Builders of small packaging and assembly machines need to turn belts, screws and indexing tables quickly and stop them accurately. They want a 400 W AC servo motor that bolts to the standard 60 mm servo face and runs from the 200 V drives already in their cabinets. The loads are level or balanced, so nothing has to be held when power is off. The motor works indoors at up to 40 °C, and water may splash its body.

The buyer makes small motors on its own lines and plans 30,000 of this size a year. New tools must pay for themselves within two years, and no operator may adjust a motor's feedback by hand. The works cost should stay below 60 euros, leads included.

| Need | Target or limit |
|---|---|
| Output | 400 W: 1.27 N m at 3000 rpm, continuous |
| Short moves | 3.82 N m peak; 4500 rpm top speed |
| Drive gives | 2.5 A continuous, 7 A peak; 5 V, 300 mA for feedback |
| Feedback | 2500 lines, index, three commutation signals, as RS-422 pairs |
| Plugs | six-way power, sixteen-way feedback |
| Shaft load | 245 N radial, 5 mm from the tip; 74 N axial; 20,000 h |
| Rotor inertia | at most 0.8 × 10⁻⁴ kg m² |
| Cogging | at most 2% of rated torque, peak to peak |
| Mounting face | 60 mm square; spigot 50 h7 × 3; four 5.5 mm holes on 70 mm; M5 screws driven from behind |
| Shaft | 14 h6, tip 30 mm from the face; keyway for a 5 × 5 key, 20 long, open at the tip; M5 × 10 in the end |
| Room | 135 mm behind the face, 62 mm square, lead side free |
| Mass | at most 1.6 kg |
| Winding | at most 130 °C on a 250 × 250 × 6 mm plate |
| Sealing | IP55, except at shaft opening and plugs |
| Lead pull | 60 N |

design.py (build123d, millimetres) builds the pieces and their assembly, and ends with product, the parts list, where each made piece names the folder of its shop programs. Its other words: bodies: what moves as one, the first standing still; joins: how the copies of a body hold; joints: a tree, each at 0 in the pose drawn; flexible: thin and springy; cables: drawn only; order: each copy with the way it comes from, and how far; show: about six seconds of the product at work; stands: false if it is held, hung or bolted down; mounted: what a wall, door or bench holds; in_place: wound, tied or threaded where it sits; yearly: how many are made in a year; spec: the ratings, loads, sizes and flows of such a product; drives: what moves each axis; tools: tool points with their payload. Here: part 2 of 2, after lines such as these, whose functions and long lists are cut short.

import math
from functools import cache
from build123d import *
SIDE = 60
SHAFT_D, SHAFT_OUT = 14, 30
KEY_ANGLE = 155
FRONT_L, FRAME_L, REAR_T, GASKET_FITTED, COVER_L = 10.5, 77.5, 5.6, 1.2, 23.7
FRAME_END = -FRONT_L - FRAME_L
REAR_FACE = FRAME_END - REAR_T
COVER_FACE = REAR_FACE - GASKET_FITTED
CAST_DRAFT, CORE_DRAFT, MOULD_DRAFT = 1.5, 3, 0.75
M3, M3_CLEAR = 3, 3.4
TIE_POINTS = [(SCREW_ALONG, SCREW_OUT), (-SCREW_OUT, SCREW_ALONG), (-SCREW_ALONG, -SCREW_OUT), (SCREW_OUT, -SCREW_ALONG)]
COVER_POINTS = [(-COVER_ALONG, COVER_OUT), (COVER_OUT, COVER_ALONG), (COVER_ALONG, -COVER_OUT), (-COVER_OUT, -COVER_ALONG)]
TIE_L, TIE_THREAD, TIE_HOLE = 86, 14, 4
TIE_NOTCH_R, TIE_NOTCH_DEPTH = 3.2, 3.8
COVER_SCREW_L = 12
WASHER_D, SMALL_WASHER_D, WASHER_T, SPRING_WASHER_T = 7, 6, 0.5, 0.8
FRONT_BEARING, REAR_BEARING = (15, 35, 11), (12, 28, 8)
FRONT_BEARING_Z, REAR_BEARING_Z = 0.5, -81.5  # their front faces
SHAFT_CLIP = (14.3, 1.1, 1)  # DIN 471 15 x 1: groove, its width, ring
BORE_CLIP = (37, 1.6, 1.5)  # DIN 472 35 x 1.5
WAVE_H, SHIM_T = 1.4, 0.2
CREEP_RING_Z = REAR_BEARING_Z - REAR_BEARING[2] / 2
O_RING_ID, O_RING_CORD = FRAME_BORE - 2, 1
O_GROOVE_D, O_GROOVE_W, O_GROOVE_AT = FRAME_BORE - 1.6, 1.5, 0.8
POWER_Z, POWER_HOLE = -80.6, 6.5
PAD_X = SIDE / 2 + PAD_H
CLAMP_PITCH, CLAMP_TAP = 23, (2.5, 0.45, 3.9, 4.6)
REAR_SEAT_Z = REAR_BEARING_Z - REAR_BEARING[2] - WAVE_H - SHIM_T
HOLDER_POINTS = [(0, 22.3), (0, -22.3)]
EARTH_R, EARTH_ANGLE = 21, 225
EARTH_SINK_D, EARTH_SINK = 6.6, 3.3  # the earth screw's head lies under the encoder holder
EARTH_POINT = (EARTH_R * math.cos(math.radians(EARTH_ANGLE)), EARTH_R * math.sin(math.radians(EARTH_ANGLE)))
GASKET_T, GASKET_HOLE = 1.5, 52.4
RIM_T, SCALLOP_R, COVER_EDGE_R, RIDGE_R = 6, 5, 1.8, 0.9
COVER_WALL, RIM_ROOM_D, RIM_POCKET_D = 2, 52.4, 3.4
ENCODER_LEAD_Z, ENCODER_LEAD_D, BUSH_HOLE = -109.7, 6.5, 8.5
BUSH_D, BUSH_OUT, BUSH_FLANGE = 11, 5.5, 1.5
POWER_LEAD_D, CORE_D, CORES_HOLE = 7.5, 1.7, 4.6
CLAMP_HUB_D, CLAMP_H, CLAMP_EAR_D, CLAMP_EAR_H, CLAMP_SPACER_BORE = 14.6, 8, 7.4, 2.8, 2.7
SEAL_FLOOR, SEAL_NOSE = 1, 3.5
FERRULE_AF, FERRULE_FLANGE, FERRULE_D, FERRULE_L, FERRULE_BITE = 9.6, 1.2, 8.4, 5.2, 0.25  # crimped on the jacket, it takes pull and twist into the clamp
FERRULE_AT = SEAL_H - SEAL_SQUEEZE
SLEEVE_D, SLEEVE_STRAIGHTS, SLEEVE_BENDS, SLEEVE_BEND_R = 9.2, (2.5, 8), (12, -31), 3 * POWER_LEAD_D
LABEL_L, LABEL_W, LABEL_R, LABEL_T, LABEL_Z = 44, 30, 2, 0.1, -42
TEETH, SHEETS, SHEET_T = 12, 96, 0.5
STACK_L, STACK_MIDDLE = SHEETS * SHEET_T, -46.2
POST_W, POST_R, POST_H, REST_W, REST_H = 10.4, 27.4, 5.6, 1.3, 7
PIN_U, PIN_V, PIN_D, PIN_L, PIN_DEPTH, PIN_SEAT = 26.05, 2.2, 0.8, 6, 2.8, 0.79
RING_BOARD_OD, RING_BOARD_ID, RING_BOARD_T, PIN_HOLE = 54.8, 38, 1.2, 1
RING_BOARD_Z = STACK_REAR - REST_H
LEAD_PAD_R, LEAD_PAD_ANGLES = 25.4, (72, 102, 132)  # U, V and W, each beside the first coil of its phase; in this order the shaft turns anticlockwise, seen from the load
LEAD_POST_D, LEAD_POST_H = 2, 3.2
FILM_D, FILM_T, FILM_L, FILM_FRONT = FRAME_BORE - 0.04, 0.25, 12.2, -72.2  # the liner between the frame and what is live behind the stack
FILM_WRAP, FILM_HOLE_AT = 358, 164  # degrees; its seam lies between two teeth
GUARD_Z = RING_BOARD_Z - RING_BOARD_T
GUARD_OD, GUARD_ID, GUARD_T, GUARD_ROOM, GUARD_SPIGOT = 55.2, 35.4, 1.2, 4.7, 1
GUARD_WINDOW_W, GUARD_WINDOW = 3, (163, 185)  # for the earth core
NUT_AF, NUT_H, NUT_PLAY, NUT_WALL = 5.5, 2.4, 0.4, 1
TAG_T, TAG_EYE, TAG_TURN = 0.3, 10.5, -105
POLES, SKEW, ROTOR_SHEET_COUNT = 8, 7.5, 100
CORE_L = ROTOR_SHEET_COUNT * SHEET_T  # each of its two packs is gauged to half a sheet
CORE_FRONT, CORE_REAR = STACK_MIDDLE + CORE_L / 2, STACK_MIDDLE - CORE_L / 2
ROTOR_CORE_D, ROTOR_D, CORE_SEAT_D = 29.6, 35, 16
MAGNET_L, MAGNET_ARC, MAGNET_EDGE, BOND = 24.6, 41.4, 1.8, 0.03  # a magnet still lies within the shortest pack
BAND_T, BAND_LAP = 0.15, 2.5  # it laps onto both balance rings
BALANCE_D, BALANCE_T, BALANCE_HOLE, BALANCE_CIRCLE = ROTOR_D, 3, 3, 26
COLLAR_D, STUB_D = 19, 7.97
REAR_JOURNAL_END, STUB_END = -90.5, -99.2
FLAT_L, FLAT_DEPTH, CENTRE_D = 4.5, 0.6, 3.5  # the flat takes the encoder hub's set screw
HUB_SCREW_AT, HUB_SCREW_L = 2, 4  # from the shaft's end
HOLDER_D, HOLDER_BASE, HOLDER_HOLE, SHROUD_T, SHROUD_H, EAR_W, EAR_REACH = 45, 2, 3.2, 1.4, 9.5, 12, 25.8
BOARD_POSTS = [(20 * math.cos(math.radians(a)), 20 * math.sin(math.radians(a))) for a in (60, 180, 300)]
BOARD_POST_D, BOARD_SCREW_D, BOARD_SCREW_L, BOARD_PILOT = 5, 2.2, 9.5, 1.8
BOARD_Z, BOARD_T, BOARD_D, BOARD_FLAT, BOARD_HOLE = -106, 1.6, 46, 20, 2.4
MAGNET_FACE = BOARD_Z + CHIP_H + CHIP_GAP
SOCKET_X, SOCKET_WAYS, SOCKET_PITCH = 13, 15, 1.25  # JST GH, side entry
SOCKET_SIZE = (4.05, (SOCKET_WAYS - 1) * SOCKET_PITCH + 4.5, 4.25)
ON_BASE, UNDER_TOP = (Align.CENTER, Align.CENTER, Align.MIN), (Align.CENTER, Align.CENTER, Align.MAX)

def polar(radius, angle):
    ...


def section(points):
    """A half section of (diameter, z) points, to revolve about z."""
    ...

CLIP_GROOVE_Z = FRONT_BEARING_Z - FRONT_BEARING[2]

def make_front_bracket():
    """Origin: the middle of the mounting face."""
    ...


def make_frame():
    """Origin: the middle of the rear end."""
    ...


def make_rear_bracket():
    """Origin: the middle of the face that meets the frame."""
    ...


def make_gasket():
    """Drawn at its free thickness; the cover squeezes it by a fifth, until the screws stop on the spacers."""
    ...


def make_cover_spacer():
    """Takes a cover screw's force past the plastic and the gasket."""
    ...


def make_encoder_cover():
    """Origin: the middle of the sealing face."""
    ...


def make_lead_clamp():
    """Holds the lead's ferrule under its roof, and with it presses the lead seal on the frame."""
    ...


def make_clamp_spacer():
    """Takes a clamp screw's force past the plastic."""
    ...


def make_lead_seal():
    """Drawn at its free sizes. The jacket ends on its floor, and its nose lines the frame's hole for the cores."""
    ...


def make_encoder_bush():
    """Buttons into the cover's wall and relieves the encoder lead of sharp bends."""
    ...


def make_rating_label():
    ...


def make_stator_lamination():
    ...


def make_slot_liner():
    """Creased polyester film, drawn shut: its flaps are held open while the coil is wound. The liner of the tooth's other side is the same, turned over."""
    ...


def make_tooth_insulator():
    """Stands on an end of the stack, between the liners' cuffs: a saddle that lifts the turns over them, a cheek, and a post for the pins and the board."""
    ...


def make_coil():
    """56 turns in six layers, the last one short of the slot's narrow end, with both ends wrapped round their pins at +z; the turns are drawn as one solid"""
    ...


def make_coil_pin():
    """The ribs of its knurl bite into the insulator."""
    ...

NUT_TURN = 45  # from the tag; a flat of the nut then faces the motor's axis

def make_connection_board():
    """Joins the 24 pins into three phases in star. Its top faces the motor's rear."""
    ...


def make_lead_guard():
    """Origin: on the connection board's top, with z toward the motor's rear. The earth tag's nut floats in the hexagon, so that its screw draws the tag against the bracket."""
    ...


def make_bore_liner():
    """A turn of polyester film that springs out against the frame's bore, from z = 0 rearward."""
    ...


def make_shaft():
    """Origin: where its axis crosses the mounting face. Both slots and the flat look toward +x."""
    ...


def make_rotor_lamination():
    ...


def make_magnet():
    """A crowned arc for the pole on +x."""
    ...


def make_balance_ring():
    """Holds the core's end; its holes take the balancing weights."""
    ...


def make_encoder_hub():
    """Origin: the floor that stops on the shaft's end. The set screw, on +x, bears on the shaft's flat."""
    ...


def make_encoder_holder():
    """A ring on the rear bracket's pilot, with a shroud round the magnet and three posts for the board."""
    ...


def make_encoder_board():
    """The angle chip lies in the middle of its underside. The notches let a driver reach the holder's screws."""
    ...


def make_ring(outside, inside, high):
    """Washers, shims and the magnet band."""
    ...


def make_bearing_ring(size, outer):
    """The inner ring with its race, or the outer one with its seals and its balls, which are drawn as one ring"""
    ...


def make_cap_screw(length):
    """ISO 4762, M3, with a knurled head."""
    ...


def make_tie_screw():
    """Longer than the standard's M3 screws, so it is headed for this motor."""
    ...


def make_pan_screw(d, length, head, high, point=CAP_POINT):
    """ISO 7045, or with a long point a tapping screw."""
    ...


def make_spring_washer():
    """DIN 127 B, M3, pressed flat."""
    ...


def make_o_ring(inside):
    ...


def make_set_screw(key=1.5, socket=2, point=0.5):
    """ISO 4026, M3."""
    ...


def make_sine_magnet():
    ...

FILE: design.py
def make_lead_ferrule():
    """Drawn as crimped: two beads bite into the jacket."""
    with BuildPart() as ferrule:
        with BuildSketch():
            RegularPolygon(FERRULE_AF / 2, 6, major_radius=False)
        extrude(amount=FERRULE_FLANGE)
        Cylinder(FERRULE_D / 2, FERRULE_L, align=ON_BASE)
        Cylinder(POWER_LEAD_D / 2, FERRULE_L, align=ON_BASE, mode=Mode.SUBTRACT)
        for z in (FERRULE_FLANGE + 1, FERRULE_L - 1.2):
            for d, mode in ((POWER_LEAD_D, Mode.ADD), (FERRULE_D, Mode.SUBTRACT)):
                revolve(section([(d, z - 0.6), (d - 2 * FERRULE_BITE, z), (d, z + 0.6)]), Axis.Z, mode=mode)
    return ferrule.part


@cache
def sleeve_path():
    """The power lead's way through its sleeve, from the clamp's mouth; y points to the motor's front."""
    with BuildLine(Plane.YZ) as path:
        end = Line((0, 0), (0, SLEEVE_STRAIGHTS[0]))
        for angle in SLEEVE_BENDS:
            end = JernArc(end @ 1, end % 1, SLEEVE_BEND_R, angle)
        Line(end @ 1, end @ 1 + (end % 1) * SLEEVE_STRAIGHTS[1])
    return path.wire()


def make_lead_sleeve():
    """Shrunk over the ferrule's end and the jacket."""
    with BuildPart() as sleeve:
        with BuildSketch():
            Circle(SLEEVE_D / 2)
            Circle(POWER_LEAD_D / 2, mode=Mode.SUBTRACT)
        sweep(path=sleeve_path())
        Cylinder(FERRULE_D / 2, FERRULE_AT + FERRULE_L - CLAMP_H, align=ON_BASE, mode=Mode.SUBTRACT)
    return sleeve.part


def make_lead_post():
    """A turret terminal; it stands on z = 0, with its shank in the board."""
    shank, neck = PIN_HOLE - 0.1, LEAD_POST_D / 2
    with BuildPart() as post:
        revolve(section([(0, -RING_BOARD_T - 0.3), (shank - 0.3, -RING_BOARD_T - 0.3), (shank, -RING_BOARD_T), (shank, 0), (LEAD_POST_D, 0), (LEAD_POST_D, 0.6), (neck, 0.6),
                         (neck, LEAD_POST_H - 0.5), (LEAD_POST_D, LEAD_POST_H - 0.5), (LEAD_POST_D, LEAD_POST_H), (0, LEAD_POST_H)]), Axis.Z)
    return post.part


def make_wave_washer(outside=27.6, inside=21, sheet=0.3):
    """Three waves, 2.5 high when free, drawn at its working height, where it presses with 60 N."""
    wave, turns = (WAVE_H - sheet) / 2, range(0, 360, 10)
    rims = [Edge.make_spline([(*polar(d / 2, a), wave + wave * math.cos(math.radians(3 * a))) for a in turns], periodic=True) for d in (inside, outside)]
    with BuildPart() as washer:
        extrude(Face.make_surface_from_curves(*rims), amount=sheet, dir=(0, 0, 1))
    return washer.part


def make_shaft_circlip(lug=3.6, back=2.2, hole=1.7, wide=3.4, gap=3.3):
    inner, across = SHAFT_CLIP[0] / 2, (gap + wide) / 2
    with BuildPart() as ring:
        with BuildSketch() as flat:
            with Locations((0, 0.2 * back)):
                Circle(inner + 0.8 * back)
            with Locations((-across, -0.6 * inner), (across, -0.6 * inner)):
                Rectangle(wide, inner + lug, align=(Align.CENTER, Align.MAX))
            Circle(inner + lug, mode=Mode.INTERSECT)
            Circle(inner, mode=Mode.SUBTRACT)
            Rectangle(gap, inner + 2 * lug, align=(Align.CENTER, Align.MAX), mode=Mode.SUBTRACT)
            fillet(flat.vertices(), 0.15 * back)
            with Locations(*[(side * across, -math.sqrt((inner + lug - hole) ** 2 - across**2)) for side in (-1, 1)]):
                Circle(hole / 2, mode=Mode.SUBTRACT)
        extrude(amount=SHAFT_CLIP[2])
    return ring.part


def make_bore_circlip(lug=5.4, back=3.4, hole=2.5, gap=6.8):
    outer = BORE_CLIP[0] / 2
    reach, across = outer - lug + hole, gap / 2 + hole
    turn = math.asin(across / reach)
    with BuildPart() as ring:
        with BuildSketch() as flat:
            Circle(outer + back)
            with Locations((0, -0.2 * back)):
                Circle(outer - 0.8 * back, mode=Mode.SUBTRACT)
            with Locations(Rot(0, 0, math.degrees(turn)) * Pos(-gap / 4, -outer)):
                Rectangle(2 * hole + gap / 2, 2 * lug)
            mirror(about=Plane.YZ)
            Circle(outer, mode=Mode.INTERSECT)
            Rectangle(gap, 2 * outer, align=(Align.CENTER, Align.MAX), mode=Mode.SUBTRACT)
            fillet(flat.vertices(), 0.2 * back)
            with Locations(*[(side * across, -reach * math.cos(turn)) for side in (-1, 1)]):
                Circle(hole / 2, mode=Mode.SUBTRACT)
        extrude(amount=BORE_CLIP[2])
    return ring.part


def make_earth_tag():
    """A solder tag that carries its own M3 nut."""
    with BuildPart() as tag:
        with BuildSketch():
            Circle(NUT_AF / 2 + 0.6)
            SlotCenterPoint((TAG_EYE / 2, 0), (TAG_EYE, 0), 3)
            with Locations((TAG_EYE, 0)):
                Circle(1.4 / 2, mode=Mode.SUBTRACT)
        extrude(amount=TAG_T)
        with BuildSketch(Plane.XY.offset(TAG_T)):
            RegularPolygon(NUT_AF / 2, 6, major_radius=False, rotation=-NUT_TURN)
        extrude(amount=NUT_H)
        Cylinder(M3 / 2, TAG_T + NUT_H, align=ON_BASE, mode=Mode.SUBTRACT)
    return tag.part


def make_cable_tie(strap=1, wide=2.5):
    """Drawn closed round the encoder lead, which runs along z."""
    r = ENCODER_LEAD_D / 2
    with BuildPart() as tie:
        add(make_ring(2 * (r + strap), 2 * r, wide))
        with Locations((r + 0.3, 0, 0)):
            Box(3.6, 5, wide, align=(Align.MIN, Align.CENTER, Align.MIN))
    return tie.part


def make_encoder_socket():
    """Its mouth looks toward +x; the window in its roof takes the plug's latch."""
    deep, wide, high = SOCKET_SIZE
    with BuildPart() as socket:
        Box(deep, wide, high, align=ON_BASE)
        with Locations((0.5, 0, 0.6)):
            Box(deep - 1, wide - 1.9, high - 1.2, align=ON_BASE, mode=Mode.SUBTRACT)
        with Locations((0.3, 0, high)):
            Box(1.4, 4.4, 1, align=UNDER_TOP, mode=Mode.SUBTRACT)
    return socket.part


PLUG_L = 5.7


def make_board_plug():
    """Drawn in the socket's place."""
    deep, wide, high = SOCKET_SIZE
    with BuildPart() as plug:
        with Locations((1 - deep / 2, 0, 0.6)):
            Box(PLUG_L, wide - 2, high - 1.25, align=(Align.MIN, Align.CENTER, Align.MIN))
        with BuildSketch(Plane.XZ):
            Polygon((-0.3, high - 0.7), (1, high - 0.7), (1, high - 0.3), align=None)
        extrude(amount=2, both=True)
    return plug.part


MINIFIT_PITCH, MINIFIT_H, MINIFIT_BACK, MINIFIT_NOSE = 4.2, 9.6, 10, 9.6


def make_lead_plug(ways):
    """A latching two-row plug, 4.2 pitch. The lead enters at x = 0; it lies on z = 0."""
    wide = ways / 2 * MINIFIT_PITCH + 1.2
    with BuildPart() as plug:
        Box(MINIFIT_BACK, wide, MINIFIT_H, align=(Align.MIN, Align.CENTER, Align.MIN))
        with BuildSketch(Plane.YZ.offset(MINIFIT_BACK)):
            with Locations((0, MINIFIT_H / 2)):
                with GridLocations(MINIFIT_PITCH, MINIFIT_PITCH, ways // 2, 2):
                    RectangleRounded(3.6, 3.6, 0.6)
                    Rectangle(2, 2, mode=Mode.SUBTRACT)
        extrude(amount=MINIFIT_NOSE)
        with BuildSketch(Plane.XZ):
            with Locations((0, MINIFIT_H)):
                Polygon((6, 0), (8, 0), (8, 2), (15, 2), (15, 1.3), (15.6, 1.3), (17.5, 3), (2, 3), (2, 2), (6, 2), align=None)  # the latch
        extrude(amount=1.7, both=True)
    return plug.part


def make_extension_socket(ways=6):
    """Drawn in the place of the plug that it takes."""
    wide = ways / 2 * MINIFIT_PITCH + 1.2
    with BuildPart() as socket:
        with Locations((MINIFIT_BACK, 0, 0)):
            Box(24, wide, MINIFIT_H, align=(Align.MIN, Align.CENTER, Align.MIN))
        with BuildSketch(Plane.YZ.offset(MINIFIT_BACK)):
            with Locations((0, MINIFIT_H / 2)):
                with GridLocations(MINIFIT_PITCH, MINIFIT_PITCH, ways // 2, 2):
                    RectangleRounded(3.7, 3.7, 0.6)
        extrude(amount=MINIFIT_NOSE + 0.2, mode=Mode.SUBTRACT)
        with BuildSketch(Plane.XZ):
            with Locations((0, MINIFIT_H)):
                Polygon((12, 0), (15, 0), (15, 1.8), (14.4, 1.8), align=None)  # the catch
        extrude(amount=1.7, both=True)
    return socket.part


TERMINAL_NECK, TERMINAL_BARREL, TERMINAL_SLEEVE_L = 7, 3.3, 11


def make_ring_terminal(sheet=0.75):
    with BuildPart() as terminal:
        with BuildSketch():
            Circle(8 / 2)
            Rectangle(TERMINAL_NECK, 2.8, align=(Align.MIN, Align.CENTER))
            Circle(4.3 / 2, mode=Mode.SUBTRACT)
        extrude(amount=sheet)
        with BuildSketch(Plane.YZ.offset(TERMINAL_NECK - 0.8)):
            with Locations((0, TERMINAL_BARREL / 2)):
                Circle(TERMINAL_BARREL / 2)
                Circle(TERMINAL_BARREL / 2 - sheet, mode=Mode.SUBTRACT)
        extrude(amount=4.8)
    return terminal.part


def make_terminal_sleeve():
    """Crimped in the middle, and flared for the wires."""
    with BuildPart() as sleeve:
        revolve(section([(TERMINAL_BARREL + 0.04, 0), (4.8, 0), (4.8, 3), (4.4, 3.4), (4.4, 6.4), (5.2, 7), (5.2, TERMINAL_SLEEVE_L), (4.2, TERMINAL_SLEEVE_L), (TERMINAL_BARREL + 0.04, 5)]), Axis.Z)
    return sleeve.part


# ---- Assembly: the motor lies on its side, with the shaft toward +x and the leads toward +y

MOTOR = Plane(origin=(0, 0, SIDE / 2), x_dir=(0, 1, 0), z_dir=(1, 0, 0)).location
ROTOR = MOTOR * Rot(0, 0, KEY_ANGLE)
OVER = Rot(180, 0, 0)  # turns a piece to face the rear
TOOTH_PLACES = [MOTOR * Rot(0, 0, k * 360 / TEETH) * Pos(0, 0, STACK_MIDDLE) for k in range(TEETH)]
PACK_PLACES = [ROTOR * Pos(0, 0, STACK_MIDDLE) * turn for turn in (Location(), OVER)]
BOARD_PLACE = MOTOR * Pos(0, 0, BOARD_Z) * OVER
SOCKET_PLACE = BOARD_PLACE * Pos(SOCKET_X, 0, BOARD_T) * Rot(0, 0, 180)
EARTH_PLACE = MOTOR * Pos(*EARTH_POINT, FRAME_END) * Rot(0, 0, EARTH_ANGLE + TAG_TURN)
GUARD_PLACE = MOTOR * Pos(0, 0, GUARD_Z) * OVER
COVER_WALL_X = SIDE / 2 + (ENCODER_LEAD_Z - COVER_FACE) * math.tan(math.radians(MOULD_DRAFT))


def lead_side(z, x=SIDE / 2):
    """A place on the face where the leads leave, with z pointing out of it."""
    return MOTOR * Plane(origin=(x, 0, z), x_dir=(0, 1, 0), z_dir=(1, 0, 0)).location


def at(place, x=0, y=0, z=0):
    """A point of a place, in the product's axes."""
    return [round(v, 2) for v in (place * Pos(x, y, z)).position]


POWER_PLUG_WAY, ENCODER_PLUG_WAY = (*polar(1, 75), 0), (*polar(1, 200), 0)
POWER_PLUG = Plane(origin=(-46.5, 174, 0), x_dir=POWER_PLUG_WAY, z_dir=(0, 0, 1)).location
ENCODER_PLUG = Plane(origin=(-64, 196, 0), x_dir=ENCODER_PLUG_WAY, z_dir=(0, 0, 1)).location
TERMINAL = Pos(11.2, 40.4, 0.95) * Rot(0, 0, -3)
SLEEVE_PLACE = lead_side(POWER_Z, PAD_X + CLAMP_H)

if __name__ == "__main__":
    sheet, liner, insulator, pin, coil = make_stator_lamination(), make_slot_liner(), make_tooth_insulator(), make_coil_pin(), make_coil()
    rotor_sheet, magnet, balance_ring, o_ring = make_rotor_lamination(), make_magnet(), make_balance_ring(), make_o_ring(O_RING_ID)
    tie_screw, cover_screw, lead_post = make_tie_screw(), make_cap_screw(COVER_SCREW_L), make_lead_post()
    washer, small_washer = make_ring(WASHER_D, 3.2, WASHER_T), make_ring(SMALL_WASHER_D, 3.2, WASHER_T)
    spring_washer, spacer, clamp_spacer = make_spring_washer(), make_cover_spacer(), make_clamp_spacer()
    pan_screw, clamp_screw = make_pan_screw(M3, 8, 5.6, 2.4), make_pan_screw(CLAMP_TAP[0], 6, 5, 2.1, point=0.3)
    board_screw = make_pan_screw(BOARD_SCREW_D, BOARD_SCREW_L, 4.2, 1.8, point=1.7)
    tie_seat, cover_seat, holder_seat = REAR_FACE + TIE_NOTCH_DEPTH, COVER_FACE - RIM_T, REAR_FACE - HOLDER_BASE
    o_ring_at, earth_seat, pack_sheets = O_GROOVE_AT + O_GROOVE_W / 2, EARTH_SINK - REAR_T, ROTOR_SHEET_COUNT // 2
    assembly = Compound(children=[
        MOTOR * Pos(0, 0, FRAME_END) * make_frame(),  # Frame-1
        MOTOR * make_front_bracket(),  # Front bracket-1
        MOTOR * Pos(0, 0, FRAME_END) * make_rear_bracket(),  # Rear bracket-1
        *[MOTOR * Pos(0, 0, z) * o_ring for z in (-FRONT_L - o_ring_at, FRAME_END + o_ring_at)],  # O-ring
        *[MOTOR * Pos(x, y, tie_seat) * OVER * small_washer for x, y in TIE_POINTS],  # Tie washer
        *[MOTOR * Pos(x, y, tie_seat - WASHER_T) * OVER * tie_screw for x, y in TIE_POINTS],  # Tie screw
        *[tooth * Pos(0, 0, k * SHEET_T - STACK_L / 2) * sheet for tooth in TOOTH_PLACES for k in range(SHEETS)],  # Stator lamination
        *[tooth * turn * liner for tooth in TOOTH_PLACES for turn in (Location(), OVER)],  # Slot liner
        *[tooth * turn * Pos(0, 0, STACK_L / 2) * insulator for tooth in TOOTH_PLACES for turn in (Location(), OVER)],  # Tooth insulator
        *[tooth * OVER * Pos(PIN_U, v, STACK_L / 2 + POST_H - PIN_DEPTH) * pin for tooth in TOOTH_PLACES for v in (PIN_V, -PIN_V)],  # Coil pin
        *[tooth * OVER * coil for tooth in TOOTH_PLACES],  # Coil
        MOTOR * Pos(0, 0, RING_BOARD_Z) * OVER * make_connection_board(),  # Connection board-1
        *[GUARD_PLACE * Pos(*polar(LEAD_PAD_R, -angle)) * lead_post for angle in LEAD_PAD_ANGLES],  # Lead post
        GUARD_PLACE * make_lead_guard(),  # Lead guard-1
        MOTOR * Pos(0, 0, FILM_FRONT) * Rot(0, 0, -FILM_HOLE_AT) * make_bore_liner(),  # Bore liner-1
        ROTOR * make_shaft(),  # Shaft-1
        *[ROTOR * Pos(0, 0, z) * balance_ring for z in (CORE_FRONT, CORE_REAR - BALANCE_T)],  # Balance ring
        *[place * rotor_sheet for place in [PACK_PLACES[0] * Pos(0, 0, CORE_L / 2 - (k + 1) * SHEET_T) for k in range(pack_sheets)] + [PACK_PLACES[1] * Pos(0, 0, k * SHEET_T) for k in range(pack_sheets)]],  # Rotor lamination
        *[pack * Rot(0, 0, SKEW / 2 + k * 360 / POLES) * Pos(0, 0, (CORE_L / 2 - MAGNET_L) / 2) * magnet for pack in PACK_PLACES for k in range(POLES)],  # Magnet
        ROTOR * Pos(0, 0, CORE_REAR - BAND_LAP) * make_ring(ROTOR_D + 2 * BAND_T, ROTOR_D, CORE_L + 2 * BAND_LAP),  # Magnet band-1
        ROTOR * Pos(0, 0, CLIP_GROOVE_Z) * make_bearing_ring(FRONT_BEARING, False),  # Front bearing inner ring-1
        MOTOR * Pos(0, 0, CLIP_GROOVE_Z) * make_bearing_ring(FRONT_BEARING, True),  # Front bearing outer ring-1
        ROTOR * Pos(0, 0, REAR_BEARING_Z) * OVER * make_bearing_ring(REAR_BEARING, False),  # Rear bearing inner ring-1
        MOTOR * Pos(0, 0, REAR_BEARING_Z) * OVER * make_bearing_ring(REAR_BEARING, True),  # Rear bearing outer ring-1
        ROTOR * Pos(0, 0, FRONT_BEARING_Z) * make_shaft_circlip(),  # Shaft circlip-1
        MOTOR * Pos(0, 0, CLIP_GROOVE_Z) * OVER * make_bore_circlip(),  # Bore circlip-1
        MOTOR * Pos(0, 0, REAR_SEAT_Z) * make_ring(27.9, 20, SHIM_T),  # Shim-1
        MOTOR * Pos(0, 0, REAR_SEAT_Z + SHIM_T) * make_wave_washer(),  # Wave washer-1
        MOTOR * Pos(0, 0, CREEP_RING_Z) * make_o_ring(REAR_BEARING[1]),  # Bearing O-ring-1
        EARTH_PLACE * make_earth_tag(),  # Earth tag-1
        EARTH_PLACE * Pos(0, 0, earth_seat) * OVER * spring_washer,  # Spring washer-1
        EARTH_PLACE * Pos(0, 0, earth_seat - SPRING_WASHER_T) * OVER * make_pan_screw(M3, 6, 5.6, 2.4),  # Earth screw-1
        ROTOR * Pos(0, 0, STUB_END) * OVER * make_encoder_hub(),  # Encoder hub-1
        ROTOR * Pos(0, 0, MAGNET_FACE) * make_sine_magnet(),  # Sine magnet-1
        ROTOR * Pos(STUB_D / 2 - FLAT_DEPTH + HUB_SCREW_L, 0, STUB_END + HUB_SCREW_AT) * Rot(0, 90, 0) * make_set_screw(),  # Hub screw-1
        MOTOR * Pos(0, 0, REAR_FACE) * OVER * make_encoder_holder(),  # Encoder holder-1
        *[MOTOR * Pos(x, y, holder_seat) * OVER * small_washer for x, y in HOLDER_POINTS],  # Holder washer
        MOTOR * Pos(*HOLDER_POINTS[0], holder_seat - WASHER_T) * OVER * spring_washer,  # Spring washer-2
        MOTOR * Pos(*HOLDER_POINTS[1], holder_seat - WASHER_T) * OVER * spring_washer,  # Spring washer-3
        *[MOTOR * Pos(x, y, holder_seat - WASHER_T - SPRING_WASHER_T) * OVER * pan_screw for x, y in HOLDER_POINTS],  # Holder screw
        BOARD_PLACE * make_encoder_board(),  # Encoder board-1
        *[BOARD_PLACE * Pos(x, y, BOARD_T) * board_screw for x, y in BOARD_POSTS],  # Board screw
        SOCKET_PLACE * make_encoder_socket(),  # Board socket-1
        SOCKET_PLACE * make_board_plug(),  # Board plug-1
        MOTOR * Pos(0, 0, (REAR_FACE + COVER_FACE - GASKET_T) / 2) * make_gasket(),  # Gasket-1
        MOTOR * Pos(0, 0, COVER_FACE) * make_encoder_cover(),  # Encoder cover-1
        *[MOTOR * Pos(x, y, cover_seat) * spacer for x, y in COVER_POINTS],  # Cover spacer
        *[MOTOR * Pos(x, y, cover_seat) * OVER * washer for x, y in COVER_POINTS],  # Cover washer
        *[MOTOR * Pos(x, y, cover_seat - WASHER_T) * OVER * cover_screw for x, y in COVER_POINTS],  # Cover screw
        lead_side(ENCODER_LEAD_Z, COVER_WALL_X) * make_encoder_bush(),  # Encoder bush-1
        lead_side(ENCODER_LEAD_Z, COVER_WALL_X - COVER_WALL - BUSH_FLANGE - 2.4) * make_cable_tie(),  # Cable tie-1
        lead_side(POWER_Z, PAD_X) * make_lead_seal(),  # Lead seal-1
        lead_side(POWER_Z, PAD_X) * make_lead_clamp(),  # Lead clamp-1
        lead_side(POWER_Z, PAD_X + FERRULE_AT) * make_lead_ferrule(),  # Lead ferrule-1
        *[lead_side(POWER_Z, PAD_X) * Pos(side * CLAMP_PITCH / 2, 0) * clamp_spacer for side in (1, -1)],  # Clamp spacer
        *[lead_side(POWER_Z, PAD_X) * Pos(side * CLAMP_PITCH / 2, 0, CLAMP_EAR_H) * clamp_screw for side in (1, -1)],  # Clamp screw
        lead_side(LABEL_Z) * make_rating_label(),  # Rating label-1
        SLEEVE_PLACE * make_lead_sleeve(),  # Lead sleeve-1
        POWER_PLUG * make_lead_plug(6),  # Power plug-1
        POWER_PLUG * make_extension_socket(),  # Extension socket-1
        ENCODER_PLUG * make_lead_plug(16),  # Encoder plug-1
        TERMINAL * make_ring_terminal(),  # Ring terminal-1
        TERMINAL * Pos(TERMINAL_NECK, 0, TERMINAL_BARREL / 2) * Rot(0, 90, 0) * make_terminal_sleeve(),  # Terminal sleeve-1
    ])


# ---- Product

FRONT, REAR, UP, BACK, NEAR = [1, 0, 0], [-1, 0, 0], [0, 0, 1], [0, 1, 0], [0, -1, 0]


def copies(name, count, first=1):
    return [f"{name}-{k}" for k in range(first, first + count)]

def put(names, way, travel):
    return {"put": [names] if isinstance(names, str) else names, "from": way, "travel": travel}


def stack(tooth):
    return copies("Stator lamination", SHEETS, tooth * SHEETS + 1)


def tooth_steps(k):
    """One tooth: stacked, insulated and wound."""
    across = [0, *[round(v, 4) for v in polar(1, k * 360 / TEETH + 90)]]
    return [{"put": stack(k)[:1]}, *[put(name, FRONT, 2) for name in stack(k)[1:]],
            put(f"Slot liner-{2 * k + 1}", across, 8), put(f"Slot liner-{2 * k + 2}", [-v for v in across], 8),
            put(f"Tooth insulator-{2 * k + 1}", FRONT, 5), put(f"Tooth insulator-{2 * k + 2}", REAR, 5),
            put(copies("Coil pin", 2, 2 * k + 1), REAR, 8), {"put": [f"Coil-{k + 1}"], "in_place": "wound"}]


def tooth_joins(k):
    """The glue is the sheets' bonding varnish, the winding's impregnation, and the film of resin between stator and frame."""
    sheets, coil = stack(k), f"Coil-{k + 1}"
    pins, (front, rear) = copies("Coil pin", 2, 2 * k + 1), copies("Tooth insulator", 2, 2 * k + 1)
    return [*[[a, b, "glue"] for a, b in zip(sheets, sheets[1:])], *[[name, "Frame-1", "glue"] for name in (sheets[0], sheets[-1])],
            [front, sheets[-1], "glue"], [rear, sheets[0], "glue"], [coil, front, "tie"], [coil, rear, "tie"],
            *[[name, coil, "glue"] for name in copies("Slot liner", 2, 2 * k + 1)],
            *[[pin, other, how] for pin in pins for other, how in ((rear, "press"), (coil, "solder"), ("Connection board-1", "solder"))]]


def magnet_step(k):
    side = 1 if k < POLES else -1
    return put(f"Magnet-{k + 1}", [0, *[round(v, 4) for v in polar(1, KEY_ANGLE + side * (SKEW / 2 + k % POLES * 360 / POLES))]], 6)


def cable(d, finish, *points):
    """points: a place, or a place and the way that the cable runs there."""
    return {"d": d, "finish": finish, "through": [["stator", *([list(p[0]), list(p[1])] if len(p) == 2 else [list(p)])] for p in points]}


def inner_core(finish, across, turn, radius, *end):
    """A core of the power lead: in through the frame, then round under the lead guard; turn is the angle that it runs to."""
    inside, bend, z = FILM_D / 2 - FILM_T, 3.3 * CORE_D, POWER_Z + across[1]
    arc = [(at(MOTOR * Pos(inside, across[0] + bend), *polar(bend, 210), z), [0, *polar(1, 120)]), *[round_way(radius, a, z) for a in range(45, turn + 1, 20)]]
    return cable(CORE_D, finish, *[(at(MOTOR, x, across[0], z), NEAR) for x in (PAD_X + SEAL_FLOOR + 1, inside)], *arc, *end)


def round_way(radius, angle, z, rise=0):
    """A point of a core that runs round the axis, and toward the rear by rise."""
    return at(MOTOR, *polar(radius, angle), z), [-rise, *polar(1, angle + 90)]


def lead_post_end(k):
    """Where the core of phase k is soldered to its post, and the way that it arrives."""
    angle = LEAD_PAD_ANGLES[k]
    return at(MOTOR, *polar(LEAD_PAD_R - 0.5, angle - 2), GUARD_Z - LEAD_POST_H / 2), [0, *polar(1, angle + 60)]


def sleeve_point(share):
    """A point of the power lead in its sleeve, and its way there."""
    return at(SLEEVE_PLACE, *sleeve_path() @ share), at(Rot(SLEEVE_PLACE.orientation), *sleeve_path() % share)


ENCODER_CORES = ["red", "black", "blue", "light blue", "green", "light green", "yellow", "white", "brown", "pink", "grey", "light grey", "orange", "purple", "dark grey"]
JACKET_END = COVER_WALL_X - COVER_WALL - BUSH_FLANGE - 3

# The cores lie in a loop under the cover's roof, so that they reach the socket while the cover is off: x, y and heading of their bundle
SERVICE_LOOP, LOOP_Z, BUNDLE_PITCH = [(-5, 2, 150), (-10, 10, 90), (-2, 17, 0), (9, 15, -25), (16, 7, -60)], -113.9, 0.85


def encoder_core(k):
    plug = at(SOCKET_PLACE, 1 - SOCKET_SIZE[0] / 2 + PLUG_L, (k - (SOCKET_WAYS - 1) / 2) * SOCKET_PITCH, SOCKET_SIZE[2] / 2)
    left, up = (2 - k // 3) * BUNDLE_PITCH, (k % 3 - 1) * BUNDLE_PITCH
    loop = [(at(MOTOR * Pos(x, y, LOOP_Z) * Rot(0, 0, heading), 0, left, up), [0, *[round(v, 3) for v in polar(1, heading)]]) for x, y, heading in SERVICE_LOOP]
    return cable(0.8, f"{ENCODER_CORES[k]} plastic", (plug, NEAR), *loop, (at(MOTOR, JACKET_END + 1.5, left, ENCODER_LEAD_Z + up), BACK))


EXTENSION_D, EXTENSION_CENTRE, EXTENSION_END = 9, (90, 175), (92, 60, 13)
EXTENSION_TURNS = [((84, 160), 99, 4.5, 100), ((90, 160), 82, 4.5, 90), ((86, 176), 72, 4.5, 80), ((88, 182), 54, 4.5, 64), ((100, 190), 50, 4.5, 54),
                   ((92, 177), 75, 13, 70), ((80, 170), 76, 13, 80), ((66, 172), 87, 13, 90)]


def extension_coil():
    points = []
    for centre, radius, height, far in EXTENSION_TURNS:
        for angle, near in ((90, 0), (45, 0), (0, 0), (-45, 0.5), (-90, 1), (-135, 1), (-180, 1), (-225, 0.5)):
            point = (Vector(centre) + polar(radius, angle)) * near + (Vector(EXTENSION_CENTRE) + polar(far, angle)) * (1 - near)
            points.append((round(point.X, 1), round(point.Y, 1), height))
    return points


ROTOR_SHEETS = copies("Rotor lamination", ROTOR_SHEET_COUNT)
BEARING_STEEL = {"material": "bearing steel", "finish": "bright steel"}
NYLON_PLUG = {"material": "PA6", "finish": "natural white nylon"}

product = {
    "name": "AC servo motor, 400 W, 60 mm flange",
    "yearly": 30000,
    "pieces": {
        "Frame": {"folder": "frame", "material": "aluminium A380", "finish": "aluminium"},
        "Front bracket": {"folder": "front_bracket", "material": "aluminium A380", "finish": "aluminium"},
        "Rear bracket": {"folder": "rear_bracket", "material": "aluminium A380", "finish": "aluminium"},
        "Gasket": {"folder": "gasket", "material": "rubber NBR", "finish": "black rubber"},
        "Encoder cover": {"folder": "encoder_cover", "material": "PBT-GF30 V0", "finish": "#2f4c9e plastic"},
        "Cover spacer": {"folder": "cover_spacer", "material": "brass C360", "finish": "brass"},
        "Shaft": {"folder": "shaft", "material": "steel C45", "finish": "steel"},
        "Tie screw": {"folder": "tie_screw", "material": "bolt steel 23MnB4", "finish": "blackened steel",
                      "threads": [{"male": True, "d": M3, "pitch": 0.5, "from": [0, 0, -TIE_L], "to": [0, 0, TIE_THREAD - TIE_L]}]},
        "Stator lamination": {"folder": "stator_lamination", "material": "electrical steel M400-50A", "finish": "dark grey steel"},
        "Rotor lamination": {"folder": "rotor_lamination", "material": "electrical steel M400-50A", "finish": "dark grey steel"},
        "Tooth insulator": {"folder": "tooth_insulator", "material": "PBT-GF30 V0", "finish": "black plastic"},
        "Slot liner": {"folder": "slot_liner", "material": "PET", "finish": "white plastic", "flexible": True},
        "Lead guard": {"folder": "lead_guard", "material": "PBT-GF30 V0", "finish": "black plastic"},
        "Bore liner": {"folder": "bore_liner", "material": "PET", "finish": "white plastic", "flexible": True},
        "Connection board": {"folder": "connection_board", "material": "FR4", "finish": "green"},
        "Balance ring": {"folder": "balance_ring", "material": "brass C360", "finish": "brass"},
        "Encoder hub": {"folder": "encoder_hub", "material": "aluminium 6061-T6", "finish": "aluminium"},
        "Encoder holder": {"folder": "encoder_holder", "material": "PBT-GF30 V0", "finish": "black plastic"},
        "Encoder board": {"folder": "encoder_board", "material": "FR4", "finish": "green"},
        "Encoder bush": {"folder": "encoder_bush", "material": "rubber NBR", "finish": "black rubber"},
        "Lead seal": {"folder": "lead_seal", "material": "rubber FKM", "finish": "black rubber"},
        "Lead clamp": {"folder": "lead_clamp", "material": "PBT-GF30 V0", "finish": "black plastic"},
        "Clamp spacer": {"folder": "clamp_spacer", "material": "brass C360", "finish": "brass"},
        "Rating label": {"folder": "rating_label", "material": "PET", "finish": "light grey plastic", "flexible": True},
        # The maker winds the coils and the magnet band itself; only the wire and the tape are bought
        "Coil": {"bought": "enamelled copper winding wire 0.5, grade 1, class F, 7.1 m, wound on the motor's tooth in 56 turns", "material": "copper", "finish": "copper", "grams": 12.7},
        "Coil pin": {"bought": "terminal pin 0.8 x 6, knurled, tinned brass", "material": "brass", "finish": "tin", "grams": 0.03},
        "Lead post": {"bought": "turret solder terminal 2 x 3.2, tinned brass", "material": "brass", "finish": "tin", "grams": 0.05},
        "Lead ferrule": {"bought": "flanged crimp ferrule for a 7.5 cable, hexagon 9.6, tinned copper", "material": "copper, tinned", "finish": "tin", "grams": 0.8},
        "Magnet": {"bought": "motor arc magnet, neodymium N45SH, R17.5 x R14.8 x 24.6, crowned", "material": "neodymium magnet", "finish": "nickel", "grams": 5.1},
        "Magnet band": {"bought": "glass-fibre banding tape with epoxy, 0.15 thick", "material": "glass fibre", "finish": "#c9b77a plastic", "grams": 1.5, "flexible": True},
        # Both bearings are greased for life, and only the front one's seals rub; their clearance is C3, of which the front one's two tight fits take about 13 microns
        "Front bearing inner ring": {"bought": "BEARING 6202 2RS C3", "grams": 13, **BEARING_STEEL},
        "Front bearing outer ring": {"bought": "BEARING 6202 2RS C3", "grams": 32, **BEARING_STEEL},
        "Rear bearing inner ring": {"bought": "BEARING 6001 2RZ C3", "grams": 6, **BEARING_STEEL},
        "Rear bearing outer ring": {"bought": "BEARING 6001 2RZ C3", "grams": 16, **BEARING_STEEL},
        "Shaft circlip": {"bought": "shaft circlip DIN 471 15 x 1, groove 14.3 x 1.1", "material": "spring steel", "finish": "blackened spring steel", "grams": 0.718},
        "Bore circlip": {"bought": "bore circlip DIN 472 35 x 1.5, groove 37 x 1.6", "material": "spring steel", "finish": "blackened spring steel", "grams": 3.282},
        "Wave washer": {"bought": "wave spring washer for bearing 6001, 27.6 x 21 x 0.3, 60 N", "material": "spring steel", "finish": "bright steel", "grams": 0.59, "flexible": True},
        "Shim": {"bought": "shim ring 20 x 28 x 0.2, steel, DIN 988", "material": "steel", "finish": "bright steel", "grams": 0.47},
        "O-ring": {"bought": "ORING 54x1", "material": "rubber FKM", "finish": "black rubber"},
        "Bearing O-ring": {"bought": "ORING 28x1", "material": "rubber FKM", "finish": "black rubber"},
        "Tie washer": {"bought": "small washer ISO 7092 M3, 3.2 x 6 x 0.5", "material": "steel", "finish": "zinc steel", "grams": 0.08},
        "Cover screw": {"bought": "ISO4762 M3x12", "finish": "stainless steel"},
        "Cover washer": {"bought": "ISO7089 M3", "finish": "stainless steel"},
        "Hub screw": {"bought": "ISO4026 M3x4", "finish": "stainless steel"},
        "Holder screw": {"bought": "ISO7045 M3x8", "finish": "zinc steel"},
        "Holder washer": {"bought": "small washer ISO 7092 M3, 3.2 x 6 x 0.5", "material": "steel", "finish": "zinc steel", "grams": 0.08},
        "Board screw": {"bought": "TAPPING 2.2x9.5", "finish": "zinc steel"},
        "Clamp screw": {"bought": "ISO7045 M2.5x6", "finish": "stainless steel"},
        "Earth screw": {"bought": "ISO7045 M3x6", "finish": "zinc steel"},
        "Spring washer": {"bought": "spring lock washer M3, DIN 127 B, 3.1 x 6.2 x 0.8", "material": "zinc steel", "finish": "zinc steel", "grams": 0.114},
        "Earth tag": {"bought": "solder tag with captive M3 nut, tinned brass", "material": "brass, tinned", "finish": "tinned", "grams": 0.55,
                      "threads": [{"male": False, "d": M3, "pitch": 0.5, "from": [0, 0, 0], "to": [0, 0, TAG_T + NUT_H]}]},
        "Sine magnet": {"bought": "encoder disc magnet 10 x 2.5, ground, magnetised across, neodymium N35SH, to 150 C", "material": "neodymium magnet", "finish": "nickel", "grams": 1.47},
        "Board socket": {"bought": "board socket JST SM15B-GHS-TB, 15 ways, 1 A", "grams": 0.4, **NYLON_PLUG},
        "Board plug": {"bought": "crimp plug JST GHR-15V-S, 15 ways, 1 A", "grams": 0.25, **NYLON_PLUG},
        "Cable tie": {"bought": "cable tie 2.5 x 100, nylon, 80 N", "material": "pa66", "finish": "natural white nylon", "grams": 0.15, "flexible": True},
        "Lead sleeve": {"bought": "heat-shrink sleeve 9 x 27", "material": "polyolefin", "finish": "black rubber", "grams": 0.6, "flexible": True},
        "Power plug": {"bought": "latching plug Molex 5557-06R, 6 ways, 600 V 9 A", "grams": 3, **NYLON_PLUG},
        "Extension socket": {"bought": "latching socket Molex 5559-06P, 6 ways, 600 V 9 A", "grams": 3.5, **NYLON_PLUG},
        "Encoder plug": {"bought": "latching plug Molex 5557-16R, 16 ways", "grams": 8, **NYLON_PLUG},
        "Ring terminal": {"bought": "insulated ring lug for M4, red, to 1.5 mm2, crimped", "material": "copper, tinned", "finish": "tin", "grams": 0.56},
        "Terminal sleeve": {"bought": "insulated ring lug for M4, red, to 1.5 mm2, crimped", "material": "pvc", "finish": "#c0201e plastic", "grams": 0.1},
    },
    "bodies": {
        "stator": ["Frame-1"],
        "rotor": ["Shaft-1", *copies("Balance ring", 2), *ROTOR_SHEETS, *copies("Magnet", 2 * POLES), "Magnet band-1", "Front bearing inner ring-1", "Rear bearing inner ring-1",
                  "Shaft circlip-1", "Encoder hub-1", "Sine magnet-1", "Hub screw-1"],
    },
    # The tie, cover, clamp and hub screws are set with thread-locker, and the front bearing's outer ring with retaining compound; neither is listed among the joins
    "joins": [
        *[join for k in range(TEETH) for join in tooth_joins(k)],
        *[[a, b, "glue"] for a, b in zip(ROTOR_SHEETS, ROTOR_SHEETS[1:])],
        *[[name, "Shaft-1", "glue"] for name in (ROTOR_SHEETS[0], ROTOR_SHEETS[-1])],
        *[[name, "Magnet band-1", "glue"] for name in (*copies("Magnet", 2 * POLES), *copies("Balance ring", 2))],  # each magnet is also bonded to the 50 sheets under it
        *[[name, "Shaft-1", "press"] for name in (*copies("Balance ring", 2), "Front bearing inner ring-1", "Rear bearing inner ring-1")],  # the balance rings are shrunk on hot
        ["Front bearing outer ring-1", "Front bracket-1", "press"], ["Lead sleeve-1", "Lead ferrule-1", "press"],  # the sleeve is shrunk on
        ["Shaft circlip-1", "Shaft-1", "snap"], ["Bore circlip-1", "Front bracket-1", "snap"],
        ["Sine magnet-1", "Encoder hub-1", "glue"], ["Lead guard-1", "Connection board-1", "glue"], *[[name, "Connection board-1", "solder"] for name in copies("Lead post", 3)],
        ["Board socket-1", "Encoder board-1", "solder"], ["Board plug-1", "Board socket-1", "snap"],
        ["Encoder bush-1", "Encoder cover-1", "snap"], ["Bore liner-1", "Frame-1", "glue"], ["Rating label-1", "Frame-1", "glue"], ["Power plug-1", "Extension socket-1", "snap"],
    ],
    "joints": [{"name": "shaft", "type": "hinge", "on": "stator", "moves": "rotor", "at": at(MOTOR), "axis": FRONT}],
    "drives": [{"joint": "shaft", "by": ["Coil-1", "Magnet-1"], "rated": 1.27, "peak": 3.82, "speed": 4500 * 6, "brake": False}],  # all 12 coils drive all 16 magnets
    "tools": [{"on": "Shaft-1", "at": at(MOTOR, z=SHAFT_OUT - 5), "payload_kg": 25}],
    # Supply, all from the drive in its cabinet, whose stop circuit opens the mains contactor and shorts the phases:
    #   three phases, 200 V, 2 A rated and 6 A peak: power plug (9 A), cores of 0.5 mm2 for 150 C, red U, white V, blue W, lead posts, connection board, coils
    #   protective earth: power plug, green-yellow core, earth tag, screwed against the rear bracket
    #   5 V, 200 mA with all pairs terminated: encoder plug, encoder lead, board plug, encoder board; A, B, Z, U, V and W go back as six RS-422 pairs, with the shield
    # There is no brake, fan or temperature sensor.
    "cables": [
        cable(POWER_LEAD_D, "black rubber", (at(MOTOR, PAD_X + SEAL_FLOOR, 0, POWER_Z), BACK), *[sleeve_point(k / 6) for k in range(7)],
              (-68, 93, 27), (-60.5, 118, 22), (-53.5, 148, 13), (at(POWER_PLUG, 0, 0, MINIFIT_H / 2), POWER_PLUG_WAY)),
        inner_core("red plastic", (0.95, -0.95), 45, 22.8, lead_post_end(0)),
        inner_core("white plastic", (0.95, 0.95), 85, 22.8, lead_post_end(1)),
        inner_core("blue plastic", (-0.95, 0.95), 105, 20.8, lead_post_end(2)),
        inner_core("#b5c418 plastic", (-0.95, -0.95), 145, 20.8, round_way(EARTH_R + 0.5, sum(GUARD_WINDOW) / 2, GUARD_Z - GUARD_ROOM - GUARD_T / 2, 0.6),
                   (at(EARTH_PLACE, TAG_EYE, 0, TAG_T + CORE_D / 2), [-0.2, *polar(1, EARTH_ANGLE + 60)])),  # the longest core, and so the last to tear
        cable(ENCODER_LEAD_D, "black rubber", (at(MOTOR, JACKET_END, 0, ENCODER_LEAD_Z), BACK), (at(MOTOR, COVER_WALL_X + BUSH_OUT, 0, ENCODER_LEAD_Z), BACK),
              (-106.2, 47.5, 30), (-99.2, 60, 30), (-90.5, 74, 30), (-77.7, 91, 29), (-64, 104.5, 28), (-49, 115.5, 27), (-26.5, 127, 26), (-6, 136, 25), (22, 150, 23), (39, 173, 21), (29, 200, 21), (0, 210, 21), (-34, 206, 16),
              (at(ENCODER_PLUG, 0, 0, MINIFIT_H / 2), ENCODER_PLUG_WAY)),
        *[encoder_core(k) for k in range(len(ENCODER_CORES))],
        cable(EXTENSION_D, "black rubber", (at(POWER_PLUG, MINIFIT_BACK + 24, 0, MINIFIT_H / 2), POWER_PLUG_WAY), (5, 260, 4.5), *extension_coil(),
              (90, 275, 13), (161, 246, 13), (190, 175, 13), (158, 92, 13), (EXTENSION_END, REAR)),
        cable(2.2, "red plastic", (EXTENSION_END, REAR), (66, 58.5, 13), (49.6, 61.8, 14), (39.2, 68.5, 14)),
        cable(2.2, "white plastic", (EXTENSION_END, REAR), (66, 61, 13), (49.5, 62.5, 13), (37, 64, 13)),
        cable(2.2, "blue plastic", (EXTENSION_END, REAR), (66, 60, 15), (49.4, 60.5, 14.5), (37.7, 61.4, 14.5)),
        *[cable(1.5, "tin", *ends) for ends in (((39.2, 68.5, 14), (34.6, 73, 14)), ((37, 64, 13), (32, 66, 13)), ((37.7, 61.4, 14.5), (31.5, 62.5, 14.5)))],
        cable(2, "#b5c418 plastic", (EXTENSION_END, REAR), (66, 60, 11), (50, 58.8, 11), (45, 56.5, 9), (40.7, 51.4, 6), (35.3, 43, 3.4), (at(TERMINAL, TERMINAL_NECK + TERMINAL_SLEEVE_L - 1, -0.6, 2.2), REAR)),
        cable(1.8, "black plastic", (EXTENSION_END, REAR), (66, 59, 9), (50, 57.5, 9), (44.5, 53, 6), (38.7, 45.7, 2), (at(TERMINAL, TERMINAL_NECK + TERMINAL_SLEEVE_L - 1, 0.7, 1.1), REAR)),
    ],
    "order": [
        *[{"group": f"tooth {k + 1}", "steps": tooth_steps(k)} for k in range(TEETH)],
        # The teeth hook into each other round a mandrel of the bore's size. The ring is clamped shut on it, soldered and varnished, and is carried by it until the frame has cooled
        {"group": "wound stator", "steps": [{"put": ["@tooth 1"]}, *[put(f"@tooth {k + 1}", FRONT, 70) for k in range(1, TEETH)],
                                            put("Connection board-1", REAR, 10), put(copies("Lead post", 3), REAR, 5)]},
        {"group": "rotor", "steps": [
            {"put": ["Shaft-1"]}, put("Balance ring-1", REAR, 85), *[put(name, REAR, 80) for name in ROTOR_SHEETS], put("Balance ring-2", REAR, 30),
            *[magnet_step(k) for k in range(2 * POLES)], {"put": ["Magnet band-1"], "in_place": "wound"},
            put(["Rear bearing inner ring-1", "Rear bearing outer ring-1"], REAR, 20)]},
        {"group": "front end", "steps": [
            {"put": ["Front bracket-1"]}, put("O-ring-1", REAR, 8), put(["Front bearing inner ring-1", "Front bearing outer ring-1"], REAR, 20), put("Bore circlip-1", REAR, 10),
            put("@rotor", REAR, 50), put("Shaft circlip-1", FRONT, 35)]},  # a tube through the opening backs the inner ring while the shaft is pressed in
        {"group": "rear end", "steps": [
            {"put": ["Rear bracket-1"]}, put("O-ring-2", FRONT, 10), put("Shim-1", FRONT, 15), put("Wave washer-1", FRONT, 15), put("Bearing O-ring-1", FRONT, 10)]},
        {"group": "encoder disc", "steps": [{"put": ["Encoder hub-1"]}, put("Sine magnet-1", REAR, 10)]},
        {"group": "board", "steps": [{"put": ["Encoder board-1"]}, put("Board socket-1", REAR, 8)]},
        {"group": "cover", "steps": [{"put": ["Encoder cover-1"]}, put("Encoder bush-1", BACK, 12), {"put": ["Cable tie-1"], "in_place": "tied"}]},
        {"put": ["Frame-1"]}, put("@wound stator", FRONT, 80), put("Bore liner-1", REAR, 18),
        put("Lead seal-1", BACK, 10), put("Lead ferrule-1", BACK, 10), put("Lead clamp-1", BACK, 15),
        put(copies("Clamp spacer", 2), BACK, 10), put(copies("Clamp screw", 2), BACK, 15), put("Lead sleeve-1", BACK, 10),
        # The cores are soldered to their posts in view, from the open end, and shut in; no wire is fast to the rear bracket
        put("Lead guard-1", REAR, 20), put("Earth tag-1", REAR, 10),
        put("@front end", FRONT, 100), put("@rear end", REAR, 25),
        put(copies("Tie washer", 4), REAR, 10), put(copies("Tie screw", 4), REAR, 95), put("Spring washer-1", REAR, 10), put("Earth screw-1", REAR, 15),
        put("@encoder disc", REAR, 15), put("Hub screw-1", [0, *[round(v, 4) for v in polar(1, KEY_ANGLE)]], 10),
        put("Encoder holder-1", REAR, 15), put(copies("Holder washer", 2), REAR, 15), put(copies("Spring washer", 2, 2), REAR, 15), put(copies("Holder screw", 2), REAR, 20),
        put("@board", REAR, 10), put(copies("Board screw", 3), REAR, 12),
        # The motor is spun here: over the board's test pads the chip calibrates itself, and the zero of Z and U is stored at the back-EMF's, alike on every motor
        put("Gasket-1", REAR, 25), put("Board plug-1", NEAR, 5), put("@cover", REAR, 30),
        put(copies("Cover spacer", 4), REAR, 25), put(copies("Cover washer", 4), REAR, 20), put(copies("Cover screw", 4), REAR, 35),
        put("Rating label-1", BACK, 5), put(["Power plug-1", "Encoder plug-1"], UP, 30), put("Extension socket-1", list(POWER_PLUG_WAY), 15),
        put(["Ring terminal-1", "Terminal sleeve-1"], UP, 15),
    ],
    "show": [{"move": {"shaft": 180}, "seconds": 1}, {"move": {"shaft": -90}, "seconds": 1.2}, {"move": {"shaft": 90}, "seconds": 0.8},
             {"move": {"shaft": 1170}, "seconds": 2, "steady": True}, {"move": {"shaft": 1440}, "seconds": 1}],
    "stands": False,
    "mounted": ["Front bracket-1"],
    "spec": {
        "grams": 1300,
        "volts": 200, "watts": 400, "ip": 55,  # the volts are the drive's, which pulses them; IP55 holds except at the shaft's opening and the plugs
        "mates": [["Front bracket-1", "PCD 70"]],
        "loads": [{"on": "Shaft-1", "newtons": 245, "way": [0, 0, -1], "at": at(MOTOR, z=SHAFT_OUT - 5)}, {"on": "Shaft-1", "newtons": 74, "way": REAR, "at": at(MOTOR, z=SHAFT_OUT)},
                  {"joint": "shaft", "newton_metres": 3.82}],
    },
}
